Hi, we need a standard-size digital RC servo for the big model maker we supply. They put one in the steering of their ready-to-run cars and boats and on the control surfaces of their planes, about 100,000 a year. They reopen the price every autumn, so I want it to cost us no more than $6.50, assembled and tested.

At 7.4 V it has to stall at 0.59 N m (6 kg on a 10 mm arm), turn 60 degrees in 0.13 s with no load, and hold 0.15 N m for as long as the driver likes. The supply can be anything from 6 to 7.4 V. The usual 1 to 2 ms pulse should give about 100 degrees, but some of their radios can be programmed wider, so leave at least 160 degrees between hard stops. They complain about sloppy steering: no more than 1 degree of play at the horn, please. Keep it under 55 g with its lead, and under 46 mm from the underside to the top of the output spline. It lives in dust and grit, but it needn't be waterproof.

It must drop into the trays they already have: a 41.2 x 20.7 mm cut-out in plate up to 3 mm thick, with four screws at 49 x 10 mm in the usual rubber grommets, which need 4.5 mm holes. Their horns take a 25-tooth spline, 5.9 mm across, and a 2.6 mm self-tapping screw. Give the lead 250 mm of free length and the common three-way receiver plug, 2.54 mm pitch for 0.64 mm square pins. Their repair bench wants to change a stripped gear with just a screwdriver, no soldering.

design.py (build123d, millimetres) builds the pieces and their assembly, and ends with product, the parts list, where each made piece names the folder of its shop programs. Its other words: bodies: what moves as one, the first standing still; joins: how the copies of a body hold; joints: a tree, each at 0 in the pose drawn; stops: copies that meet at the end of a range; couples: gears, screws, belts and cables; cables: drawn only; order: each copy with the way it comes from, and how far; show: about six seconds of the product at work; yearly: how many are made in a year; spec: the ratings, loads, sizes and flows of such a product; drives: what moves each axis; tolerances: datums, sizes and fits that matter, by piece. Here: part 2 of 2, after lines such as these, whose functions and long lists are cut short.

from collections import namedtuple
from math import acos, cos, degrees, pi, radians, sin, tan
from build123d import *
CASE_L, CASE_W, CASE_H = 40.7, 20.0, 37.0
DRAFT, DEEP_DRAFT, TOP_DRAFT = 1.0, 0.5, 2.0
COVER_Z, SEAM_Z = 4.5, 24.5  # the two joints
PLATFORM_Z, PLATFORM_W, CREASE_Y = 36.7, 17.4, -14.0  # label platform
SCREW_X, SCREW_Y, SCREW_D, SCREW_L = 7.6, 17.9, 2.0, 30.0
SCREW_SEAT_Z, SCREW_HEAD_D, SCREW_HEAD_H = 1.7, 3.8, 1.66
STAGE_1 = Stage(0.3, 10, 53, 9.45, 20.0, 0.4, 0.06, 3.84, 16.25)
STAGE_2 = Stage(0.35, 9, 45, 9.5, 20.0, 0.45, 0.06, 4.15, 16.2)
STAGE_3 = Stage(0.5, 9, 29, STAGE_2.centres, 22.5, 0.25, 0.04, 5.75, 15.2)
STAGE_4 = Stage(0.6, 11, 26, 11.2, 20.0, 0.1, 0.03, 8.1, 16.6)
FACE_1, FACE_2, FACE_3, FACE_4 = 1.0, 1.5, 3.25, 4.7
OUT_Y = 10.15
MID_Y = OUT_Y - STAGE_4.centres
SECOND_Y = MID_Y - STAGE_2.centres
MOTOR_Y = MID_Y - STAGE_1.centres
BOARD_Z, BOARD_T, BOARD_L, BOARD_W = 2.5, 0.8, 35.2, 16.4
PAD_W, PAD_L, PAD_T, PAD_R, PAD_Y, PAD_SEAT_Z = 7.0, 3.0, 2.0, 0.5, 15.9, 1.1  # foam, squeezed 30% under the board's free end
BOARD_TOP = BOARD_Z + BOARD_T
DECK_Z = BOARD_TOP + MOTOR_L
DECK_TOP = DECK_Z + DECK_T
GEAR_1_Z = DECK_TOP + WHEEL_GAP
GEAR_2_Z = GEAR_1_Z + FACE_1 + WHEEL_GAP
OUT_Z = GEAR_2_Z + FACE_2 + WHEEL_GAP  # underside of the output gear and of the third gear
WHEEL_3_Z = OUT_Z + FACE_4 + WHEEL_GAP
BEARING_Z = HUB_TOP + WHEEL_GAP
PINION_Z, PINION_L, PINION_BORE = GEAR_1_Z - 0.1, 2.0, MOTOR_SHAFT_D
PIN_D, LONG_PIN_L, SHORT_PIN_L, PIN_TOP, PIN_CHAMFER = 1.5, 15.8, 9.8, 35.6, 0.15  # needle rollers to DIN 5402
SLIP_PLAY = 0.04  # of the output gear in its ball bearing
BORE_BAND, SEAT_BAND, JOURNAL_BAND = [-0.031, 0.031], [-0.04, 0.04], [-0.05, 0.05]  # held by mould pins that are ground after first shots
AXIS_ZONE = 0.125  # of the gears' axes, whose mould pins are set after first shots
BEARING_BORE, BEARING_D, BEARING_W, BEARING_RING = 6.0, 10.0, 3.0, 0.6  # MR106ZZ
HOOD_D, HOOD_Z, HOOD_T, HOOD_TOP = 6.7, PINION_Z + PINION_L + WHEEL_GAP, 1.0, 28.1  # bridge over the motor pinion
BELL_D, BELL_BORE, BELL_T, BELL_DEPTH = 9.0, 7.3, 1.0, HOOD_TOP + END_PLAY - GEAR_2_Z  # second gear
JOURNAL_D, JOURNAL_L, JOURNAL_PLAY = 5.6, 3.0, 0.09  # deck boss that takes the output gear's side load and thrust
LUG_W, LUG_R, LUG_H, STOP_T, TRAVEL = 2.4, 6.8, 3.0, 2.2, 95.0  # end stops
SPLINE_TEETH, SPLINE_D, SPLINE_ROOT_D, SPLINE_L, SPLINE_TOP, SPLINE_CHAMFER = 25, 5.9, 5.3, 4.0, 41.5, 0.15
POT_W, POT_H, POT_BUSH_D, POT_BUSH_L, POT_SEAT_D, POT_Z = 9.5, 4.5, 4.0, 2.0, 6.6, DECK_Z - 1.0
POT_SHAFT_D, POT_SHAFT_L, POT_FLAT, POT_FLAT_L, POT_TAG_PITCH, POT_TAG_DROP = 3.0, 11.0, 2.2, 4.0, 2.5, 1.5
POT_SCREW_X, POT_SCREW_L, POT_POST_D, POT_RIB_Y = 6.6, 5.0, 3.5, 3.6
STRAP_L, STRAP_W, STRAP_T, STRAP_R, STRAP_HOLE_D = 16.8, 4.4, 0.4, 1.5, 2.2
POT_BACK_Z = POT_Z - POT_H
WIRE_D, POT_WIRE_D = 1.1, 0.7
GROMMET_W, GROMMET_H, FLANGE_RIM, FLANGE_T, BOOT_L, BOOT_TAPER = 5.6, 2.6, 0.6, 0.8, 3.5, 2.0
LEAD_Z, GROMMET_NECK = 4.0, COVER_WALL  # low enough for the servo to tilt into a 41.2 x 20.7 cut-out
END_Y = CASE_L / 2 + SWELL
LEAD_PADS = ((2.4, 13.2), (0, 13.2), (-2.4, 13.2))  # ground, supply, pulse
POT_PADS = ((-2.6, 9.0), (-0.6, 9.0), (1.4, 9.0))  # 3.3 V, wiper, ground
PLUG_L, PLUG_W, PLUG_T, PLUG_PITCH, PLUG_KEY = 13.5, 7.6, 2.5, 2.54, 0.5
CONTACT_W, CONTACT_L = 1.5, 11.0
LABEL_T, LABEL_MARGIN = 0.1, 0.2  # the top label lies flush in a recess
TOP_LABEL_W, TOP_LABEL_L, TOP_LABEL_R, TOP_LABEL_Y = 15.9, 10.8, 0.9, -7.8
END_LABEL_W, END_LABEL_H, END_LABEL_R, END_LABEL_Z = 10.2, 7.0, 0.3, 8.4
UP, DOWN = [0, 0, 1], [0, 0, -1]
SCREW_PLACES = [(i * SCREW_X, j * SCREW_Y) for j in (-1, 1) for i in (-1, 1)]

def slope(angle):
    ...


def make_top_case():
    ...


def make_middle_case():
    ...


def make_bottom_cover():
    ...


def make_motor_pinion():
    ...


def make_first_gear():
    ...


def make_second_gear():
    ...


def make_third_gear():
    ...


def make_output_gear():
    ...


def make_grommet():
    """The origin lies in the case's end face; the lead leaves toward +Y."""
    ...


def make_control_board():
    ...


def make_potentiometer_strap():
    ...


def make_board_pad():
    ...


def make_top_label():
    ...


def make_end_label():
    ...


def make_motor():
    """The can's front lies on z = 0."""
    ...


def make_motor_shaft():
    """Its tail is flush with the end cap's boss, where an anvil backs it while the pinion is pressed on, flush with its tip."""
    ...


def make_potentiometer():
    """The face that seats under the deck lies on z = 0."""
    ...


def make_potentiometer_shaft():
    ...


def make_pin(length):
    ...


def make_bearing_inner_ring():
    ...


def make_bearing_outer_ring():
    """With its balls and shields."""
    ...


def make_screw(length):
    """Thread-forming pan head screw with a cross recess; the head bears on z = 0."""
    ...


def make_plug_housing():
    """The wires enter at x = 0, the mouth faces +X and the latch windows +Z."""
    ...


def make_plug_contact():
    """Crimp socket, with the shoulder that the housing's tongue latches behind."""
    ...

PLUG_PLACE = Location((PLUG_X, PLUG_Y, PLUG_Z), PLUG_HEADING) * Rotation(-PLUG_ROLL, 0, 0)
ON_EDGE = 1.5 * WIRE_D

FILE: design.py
# The flat lead from the grommet round the servo to the plug: x, y, z of the red wire, and the lead's roll from lying flat
LEAD_RUN = [(0, END_Y - GROMMET_NECK - FLANGE_T, LEAD_Z, 0), (0, END_Y + FLANGE_T + BOOT_L, LEAD_Z, 0), (0, 30, 3.9, 30), (-1.7, 34.6, 3.4, 65), (-7, 39.8, 2.2, 80),
            (-12.5, 41.5, ON_EDGE, 80), (-23, 42.1, ON_EDGE, 80), (-36, 41.4, ON_EDGE, 80), (-44.5, 40.6, ON_EDGE, 85), (-51, 38.5, ON_EDGE, 90),
            (-56.5, 34.8, ON_EDGE, 90), (-61, 29, ON_EDGE, 90), (-64.2, 22, ON_EDGE, 90), (-65.3, 14, ON_EDGE, 90), (-64.2, 5.5, ON_EDGE, 90),
            (-60.5, -2.7, ON_EDGE, 90), (-55, -9.8, ON_EDGE, 90), (-48.6, -15.4, ON_EDGE, 90), (-40.6, -20.4, ON_EDGE, 90), (-31.8, -24.7, ON_EDGE, 90),
            (-22.3, -27.8, ON_EDGE, 90), (-13.5, -28.6, ON_EDGE, 90), (-4, -27.3, ON_EDGE, 90), (3.7, -24.8, ON_EDGE, 90), (9, -21.5, ON_EDGE, 90),
            (13, -17.1, ON_EDGE, 90), (17, -9, ON_EDGE, 90), (18.5, 2, ON_EDGE, 90), (17.5, 13, 2.6, 90), (13, 23, 4.6, 90), (6, 30.5, 6.4, 90),
            (-1.7, 34.6, 7.0, 90), (-10, 35.5, 6.2, 85), (-15.5, 34.7, 5.4, 75), (-20.5, 33.4, 4.9, 60)]


def lead_wire(k, colour):
    """Wire k of the lead (1 brown, 0 red, -1 orange), from its pad on the board to its contact in the plug."""
    centres = [Vector(station[:3]) for station in LEAD_RUN]
    through = [["case", [*LEAD_PADS[1 - k], BOARD_TOP], [0, 0.9, 0.45]]]
    for i, station in enumerate(LEAD_RUN):
        way = Vector(0, 1, 0) if i < 2 else (centres[min(i + 1, len(centres) - 1)] - centres[i - 1]).normalized()
        right, roll = way.cross(Vector(0, 0, 1)).normalized(), radians(station[3])
        through.append(["case", list(centres[i] + (right * cos(roll) + right.cross(way) * sin(roll)) * k * WIRE_D), list(way)])
    plug = Plane(PLUG_PLACE)
    for x in (0, PLUG_L - 0.6 - CONTACT_L):
        through.append(["case", list(plug.from_local_coords((x, -k * PLUG_PITCH, 0))), list(plug.x_dir)])
    return {"d": WIRE_D, "finish": colour, "through": through}


def pot_wire(k, colour):
    """Wire k from a tag of the potentiometer down to the board, with a loop that lets the board be lifted out."""
    x, (pad_x, pad_y) = (k - 1) * POT_TAG_PITCH, POT_PADS[k]
    way = [([x, OUT_Y + POT_W / 2 + 0.15, POT_BACK_Z - POT_TAG_DROP], DOWN), ([x, 12.3, 11.5], [0, -1, 0]), ([x, 5.0, 11.5], [0, -1, 0]),
           ([pad_x, 2.4, 8.9], DOWN), ([pad_x, 5.0, 6.3], [0, 1, 0]), ([pad_x, pad_y, BOARD_TOP], DOWN)]
    return {"d": POT_WIRE_D, "finish": colour, "through": [["case", at, heading] for at, heading in way]}


if __name__ == "__main__":
    case_screw, pot_screw, contact = make_screw(SCREW_L), make_screw(POT_SCREW_L), make_plug_contact()
    end_label_y = -END_Y + (END_LABEL_Z - COVER_Z) * slope(DEEP_DRAFT)
    assembly = Compound(children=[
        Location() * make_middle_case(),  # Middle case-1
        Location() * make_top_case(),  # Top case-1
        Location() * make_bottom_cover(),  # Bottom cover-1
        *[Location((x, y, SCREW_SEAT_Z), (180, 0, 0)) * case_screw for x, y in SCREW_PLACES],  # Case screw
        Location((0, MOTOR_Y, DECK_Z)) * make_motor(),  # Motor-1
        Location((0, MOTOR_Y, DECK_Z)) * make_motor_shaft(),  # Motor shaft-1
        Location((0, MOTOR_Y, PINION_Z)) * make_motor_pinion(),  # Motor pinion-1
        Location((0, MID_Y, PIN_TOP - LONG_PIN_L)) * make_pin(LONG_PIN_L),  # Long gear pin-1
        Location((0, SECOND_Y, PIN_TOP - SHORT_PIN_L)) * make_pin(SHORT_PIN_L),  # Short gear pin-1
        Location((0, MID_Y, GEAR_1_Z)) * make_first_gear(),  # First gear-1
        Location((0, SECOND_Y, GEAR_2_Z)) * make_second_gear(),  # Second gear-1
        Location((0, MID_Y, OUT_Z)) * make_third_gear(),  # Third gear-1
        Location((0, OUT_Y, OUT_Z)) * make_output_gear(),  # Output gear-1
        Location((0, OUT_Y, BEARING_Z)) * make_bearing_inner_ring(),  # Bearing inner ring-1
        Location((0, OUT_Y, BEARING_Z)) * make_bearing_outer_ring(),  # Bearing outer ring-1
        Location((0, OUT_Y, POT_Z)) * make_potentiometer(),  # Potentiometer-1
        Location((0, OUT_Y, POT_Z)) * make_potentiometer_shaft(),  # Potentiometer shaft-1
        Location((0, OUT_Y, POT_BACK_Z - STRAP_T)) * make_potentiometer_strap(),  # Potentiometer strap-1
        *[Location((side * POT_SCREW_X, OUT_Y, POT_BACK_Z - STRAP_T), (180, 0, 0)) * pot_screw for side in (-1, 1)],  # Potentiometer screw
        Location((0, 0, BOARD_Z)) * make_control_board(),  # Control board-1
        Location((0, PAD_Y, PAD_SEAT_Z)) * make_board_pad(),  # Board pad-1
        Location((0, END_Y, LEAD_Z)) * make_grommet(),  # Grommet-1
        Location((0, TOP_LABEL_Y, PLATFORM_Z - LABEL_T)) * make_top_label(),  # Top label-1
        Location((0, end_label_y, END_LABEL_Z), (90 - DEEP_DRAFT, 0, 0)) * make_end_label(),  # End label-1
        PLUG_PLACE * make_plug_housing(),  # Plug housing-1
        *[PLUG_PLACE * Location((0, k * PLUG_PITCH, 0)) * contact for k in (-1, 0, 1)],  # Plug contact
    ])

MOTOR = "brushed DC motor 16 x 18, three-pole, knurled shaft 1.5, 7.4 V, 6 ohm, 16000 rpm at 0.08 A, stall 0.0047 N m at 1.23 A"
MOTOR_OHMS = 6.0
POTENTIOMETER = "servo potentiometer 9.5 mm, 5k linear, 270 deg, D shaft 3"
BEARING = "ball bearing MR106ZZ, 6 x 10 x 3"
PLUG = "three-core servo lead with JR plug, 2.54 pitch, 7.4 V 3 A"
WIRE_COLOURS = ("#35251f plastic", "#d41c28 plastic", "#e8641e plastic")
CASE_BLACK = "#26272b plastic"

product = {
    "name": "Standard digital RC servo",
    "yearly": 100000,
    "pieces": {
        "Top case": {"folder": "top_case", "material": "PA6-GF30", "finish": CASE_BLACK},
        "Middle case": {"folder": "middle_case", "material": "PA6-GF30", "finish": CASE_BLACK},
        "Bottom cover": {"folder": "bottom_cover", "material": "PA6-GF30", "finish": CASE_BLACK},
        "Output gear": {"folder": "output_gear", "material": "PA6-GF30", "finish": "black plastic"},
        "Third gear": {"folder": "third_gear", "material": "PA6-GF30", "finish": "black plastic"},
        "Second gear": {"folder": "second_gear", "material": "PBT-GF30", "finish": "white plastic"},
        "First gear": {"folder": "first_gear", "material": "acetal (POM)", "finish": "white plastic"},
        "Motor pinion": {"folder": "motor_pinion", "material": "brass C360", "finish": "brass"},
        "Potentiometer strap": {"folder": "potentiometer_strap", "material": "stainless spring steel 301", "finish": "stainless steel"},
        "Control board": {"folder": "control_board", "material": "FR4", "finish": "green plastic"},
        "Board pad": {"folder": "board_pad", "material": "foam", "finish": "black rubber"},
        "Grommet": {"folder": "grommet", "material": "rubber NBR", "finish": "black rubber"},
        "Top label": {"folder": "top_label", "material": "PET", "finish": "#f7a512 plastic"},
        "End label": {"folder": "end_label", "material": "PET", "finish": "white plastic"},
        "Motor": {"bought": MOTOR, "material": "steel", "finish": "zinc steel", "grams": 15.5},
        "Motor shaft": {"bought": MOTOR, "material": "steel", "finish": "steel", "grams": 0.3},
        "Potentiometer": {"bought": POTENTIOMETER, "material": "PBT", "finish": "black plastic", "grams": 1.0},
        "Potentiometer shaft": {"bought": POTENTIOMETER, "material": "PBT", "finish": "black plastic", "grams": 0.2},
        "Bearing inner ring": {"bought": BEARING, "material": "bearing steel 100Cr6", "finish": "steel", "grams": 0.25},
        "Bearing outer ring": {"bought": BEARING, "material": "bearing steel 100Cr6", "finish": "steel", "grams": 0.5},
        "Long gear pin": {"bought": "hardened needle roller 1.5 x 15.8, DIN 5402", "material": "bearing steel 100Cr6", "finish": "steel"},
        "Short gear pin": {"bought": "hardened needle roller 1.5 x 9.8, DIN 5402", "material": "bearing steel 100Cr6", "finish": "steel"},
        "Case screw": {"bought": "TAPPING 2x30"},
        "Potentiometer screw": {"bought": "TAPPING 2x5"},
        "Plug housing": {"bought": PLUG, "material": "PA6", "finish": "#16161a plastic", "grams": 0.25},
        "Plug contact": {"bought": PLUG, "material": "phosphor bronze", "finish": "gold", "grams": 0.06},
    },
    "bodies": {
        "case": ["Middle case-1"],
        "output": ["Output gear-1", "Bearing inner ring-1", "Potentiometer shaft-1"],
        "third gear": ["Third gear-1"],
        "second gear": ["Second gear-1"],
        "first gear": ["First gear-1"],
        "rotor": ["Motor shaft-1", "Motor pinion-1"],
    },
    "joins": [
        ["Motor pinion-1", "Motor shaft-1", "press"],  # on the knurl
        ["Motor-1", "Middle case-1", "glue"],
        ["Control board-1", "Motor-1", "solder"],  # by the motor's two tags
        ["Board pad-1", "Bottom cover-1", "glue"],
        ["Long gear pin-1", "Middle case-1", "press"],
        ["Short gear pin-1", "Middle case-1", "press"],
        ["Potentiometer shaft-1", "Output gear-1", "press"],  # a thumb's force, on four greased ribs; the flat turns it
        ["Bearing outer ring-1", "Top case-1", "press"],  # it comes off with the top case, which frees the gears
        ["Top label-1", "Top case-1", "glue"],
        ["End label-1", "Middle case-1", "glue"],
    ],
    "joints": [
        {"name": "output", "type": "hinge", "on": "case", "moves": "output", "at": [0, OUT_Y, BEARING_Z], "axis": UP, "range": [-TRAVEL, TRAVEL]},
        {"name": "third gear", "type": "hinge", "on": "case", "moves": "third gear", "at": [0, MID_Y, WHEEL_3_Z], "axis": UP},
        {"name": "second gear", "type": "hinge", "on": "case", "moves": "second gear", "at": [0, SECOND_Y, WHEEL_3_Z], "axis": UP},
        {"name": "first gear", "type": "hinge", "on": "case", "moves": "first gear", "at": [0, MID_Y, GEAR_2_Z], "axis": UP},
        {"name": "rotor", "type": "hinge", "on": "case", "moves": "rotor", "at": [0, MOTOR_Y, DECK_Z], "axis": UP},
    ],
    "stops": [{"joint": "output", "at": side * TRAVEL, "between": ["Output gear-1", "Top case-1"]} for side in (-1, 1)],
    "couples": [
        {"follows": "third gear", "drive": "output", "ratio": -STAGE_4.wheel / STAGE_4.pinion, "between": ["Third gear-1", "Output gear-1"]},
        {"follows": "second gear", "drive": "third gear", "ratio": -STAGE_3.wheel / STAGE_3.pinion, "between": ["Second gear-1", "Third gear-1"]},
        {"follows": "first gear", "drive": "second gear", "ratio": -STAGE_2.wheel / STAGE_2.pinion, "between": ["First gear-1", "Second gear-1"]},
        {"follows": "rotor", "drive": "first gear", "ratio": -STAGE_1.wheel / STAGE_1.pinion, "between": ["Motor pinion-1", "First gear-1"]},
    ],
    # Stall 6 kg cm and 0.13 s for 60 degrees at 7.4 V, at 90% a stage and 5% lost in lead and bridge; the lasting torque is taken as a quarter of stall
    "drives": [{"joint": "output", "by": ["Motor-1", "Motor shaft-1"], "rated": 0.15, "peak": 0.59, "speed": 460}],
    # Supply rail: 6 to 7.4 V from the receiver, 1.25 A at stall, by the red and brown wires to J1; it feeds the H-bridge Q1 to Q4
    # Logic rail: 3.3 V, 5 mA, from the regulator U1; it feeds the controller U2 and the potentiometer
    # Motor: driven by Q1 to Q4; its two tags are soldered through the board at M1
    # Potentiometer: three wires to J2; its wiper goes to the controller's converter
    # Command: a pulse by the orange wire to J1, 1 to 2 ms for 100 degrees; the servo stops when its supply is cut. The firmware is left out
    "cables": [*[lead_wire(1 - k, colour) for k, colour in enumerate(WIRE_COLOURS)],
               *[pot_wire(k, colour) for k, colour in enumerate(("red plastic", "white plastic", "black plastic"))]],
    "order": [
        {"put": ["Middle case-1"]},
        {"put": ["Long gear pin-1", "Short gear pin-1"], "from": UP, "travel": 10},  # pressed to their floors, with an anvil under deck and hood
        {"put": ["Potentiometer-1", "Potentiometer shaft-1"], "from": DOWN, "travel": 32},
        {"put": ["Potentiometer strap-1"], "from": DOWN, "travel": 16},
        {"put": ["Potentiometer screw-1", "Potentiometer screw-2"], "from": DOWN, "travel": 22},
        {"group": "motor", "steps": [{"put": ["Motor-1", "Motor shaft-1"]}, {"put": ["Motor pinion-1"], "from": UP, "travel": 4}]},
        {"put": ["@motor"], "from": DOWN, "travel": 25},  # it seats only with the deck's peg in its hole
        {"put": ["First gear-1"], "from": UP, "travel": 15},
        {"put": ["Second gear-1"], "from": UP, "travel": 14},
        {"put": ["Output gear-1"], "from": UP, "travel": 12},  # with the potentiometer centred and the lug midway between the stops
        {"put": ["Third gear-1"], "from": UP, "travel": 18},  # teeth, pins and journal are greased; the grease is not drawn
        {"group": "top", "steps": [{"put": ["Top case-1"]},
                                   {"put": ["Bearing inner ring-1", "Bearing outer ring-1"], "from": DOWN, "travel": 14}]},  # pressed by its outer ring
        {"put": ["@top"], "from": UP, "travel": 20},
        # The plug comes on its lead, which is threaded through the grommet and soldered to the board before these go in
        {"put": ["Plug housing-1", "Plug contact-1", "Plug contact-2", "Plug contact-3"], "from": UP, "travel": 10},
        {"put": ["Grommet-1"], "from": DOWN, "travel": 8},
        {"put": ["Control board-1"], "from": DOWN, "travel": 5},
        {"group": "cover", "steps": [{"put": ["Bottom cover-1"]}, {"put": ["Board pad-1"], "from": UP, "travel": 8}]},
        {"put": ["@cover"], "from": DOWN, "travel": 8},
        {"put": [f"Case screw-{n}" for n in (1, 2, 3, 4)], "from": DOWN, "travel": 32},
        {"put": ["Top label-1"], "from": UP, "travel": 8},
        {"put": ["End label-1"], "from": [0, -1, 0], "travel": 10},
    ],
    "show": [
        {"move": {"output": 50}, "seconds": 0.9},
        {"move": {"output": -50}, "seconds": 1.3},
        {"move": {"output": 90}, "seconds": 1.4},
        {"move": {"output": -90}, "seconds": 1.6},
        {"move": {"output": 0}, "seconds": 1.0},
    ],
    # The mould's pins for the gear axes are ground to size, and set closer than the rest of the case
    "tolerances": {
        "Middle case": {"datums": [[CASE_W / 2 - 0.4, 0, SEAM_Z], [0, OUT_Y + JOURNAL_D / 2, OUT_Z + 1]],
                        "features": [*[{"at": [0, y, z], "position": AXIS_ZONE, "size": band}
                                       for y, z, band in ((MID_Y, DECK_Z, BORE_BAND), (SECOND_Y, HOOD_TOP - 1, BORE_BAND), (MOTOR_Y, DECK_TOP - 0.3, SEAT_BAND))],
                                     {"at": [0, OUT_Y + JOURNAL_D / 2, OUT_Z + 1], "size": SEAT_BAND}]},
        "Top case": {"datums": [[CASE_W / 2 - 0.4, 0, SEAM_Z], [0, OUT_Y + BEARING_D / 2, BEARING_Z + 1]],
                     "features": [{"at": [0, y, PIN_TOP - 0.5], "position": AXIS_ZONE, "size": BORE_BAND} for y in (MID_Y, SECOND_Y)]},
        **{gear: {"features": [{"at": [0, 0, z], "size": BORE_BAND}]}
           for gear, z in (("First gear", FACE_1), ("Second gear", BELL_DEPTH + BELL_T), ("Third gear", FACE_4))},
        "Output gear": {"features": [{"at": [0, 0, JOURNAL_L / 2], "size": JOURNAL_BAND},
                                     {"at": [0, (BEARING_BORE - SLIP_PLAY) / 2, BEARING_Z + BEARING_W / 2 - OUT_Z], "size": SEAT_BAND}]},
        "Motor pinion": {"features": [{"at": [0, 0, PINION_L / 2], "size": "H9"}]},  # the knurl's ridges must sink in
    },
    "spec": {"grams": 46, "volts": 7.4,
             "loads": [{"joint": "output", "newton_metres": 0.59},  # stall, which is 59 N on the rod of a 10 mm horn
                       {"on": "Output gear-1", "newtons": 59, "way": [1, 0, 0], "at": [0, OUT_Y, SPLINE_TOP]}]},
}
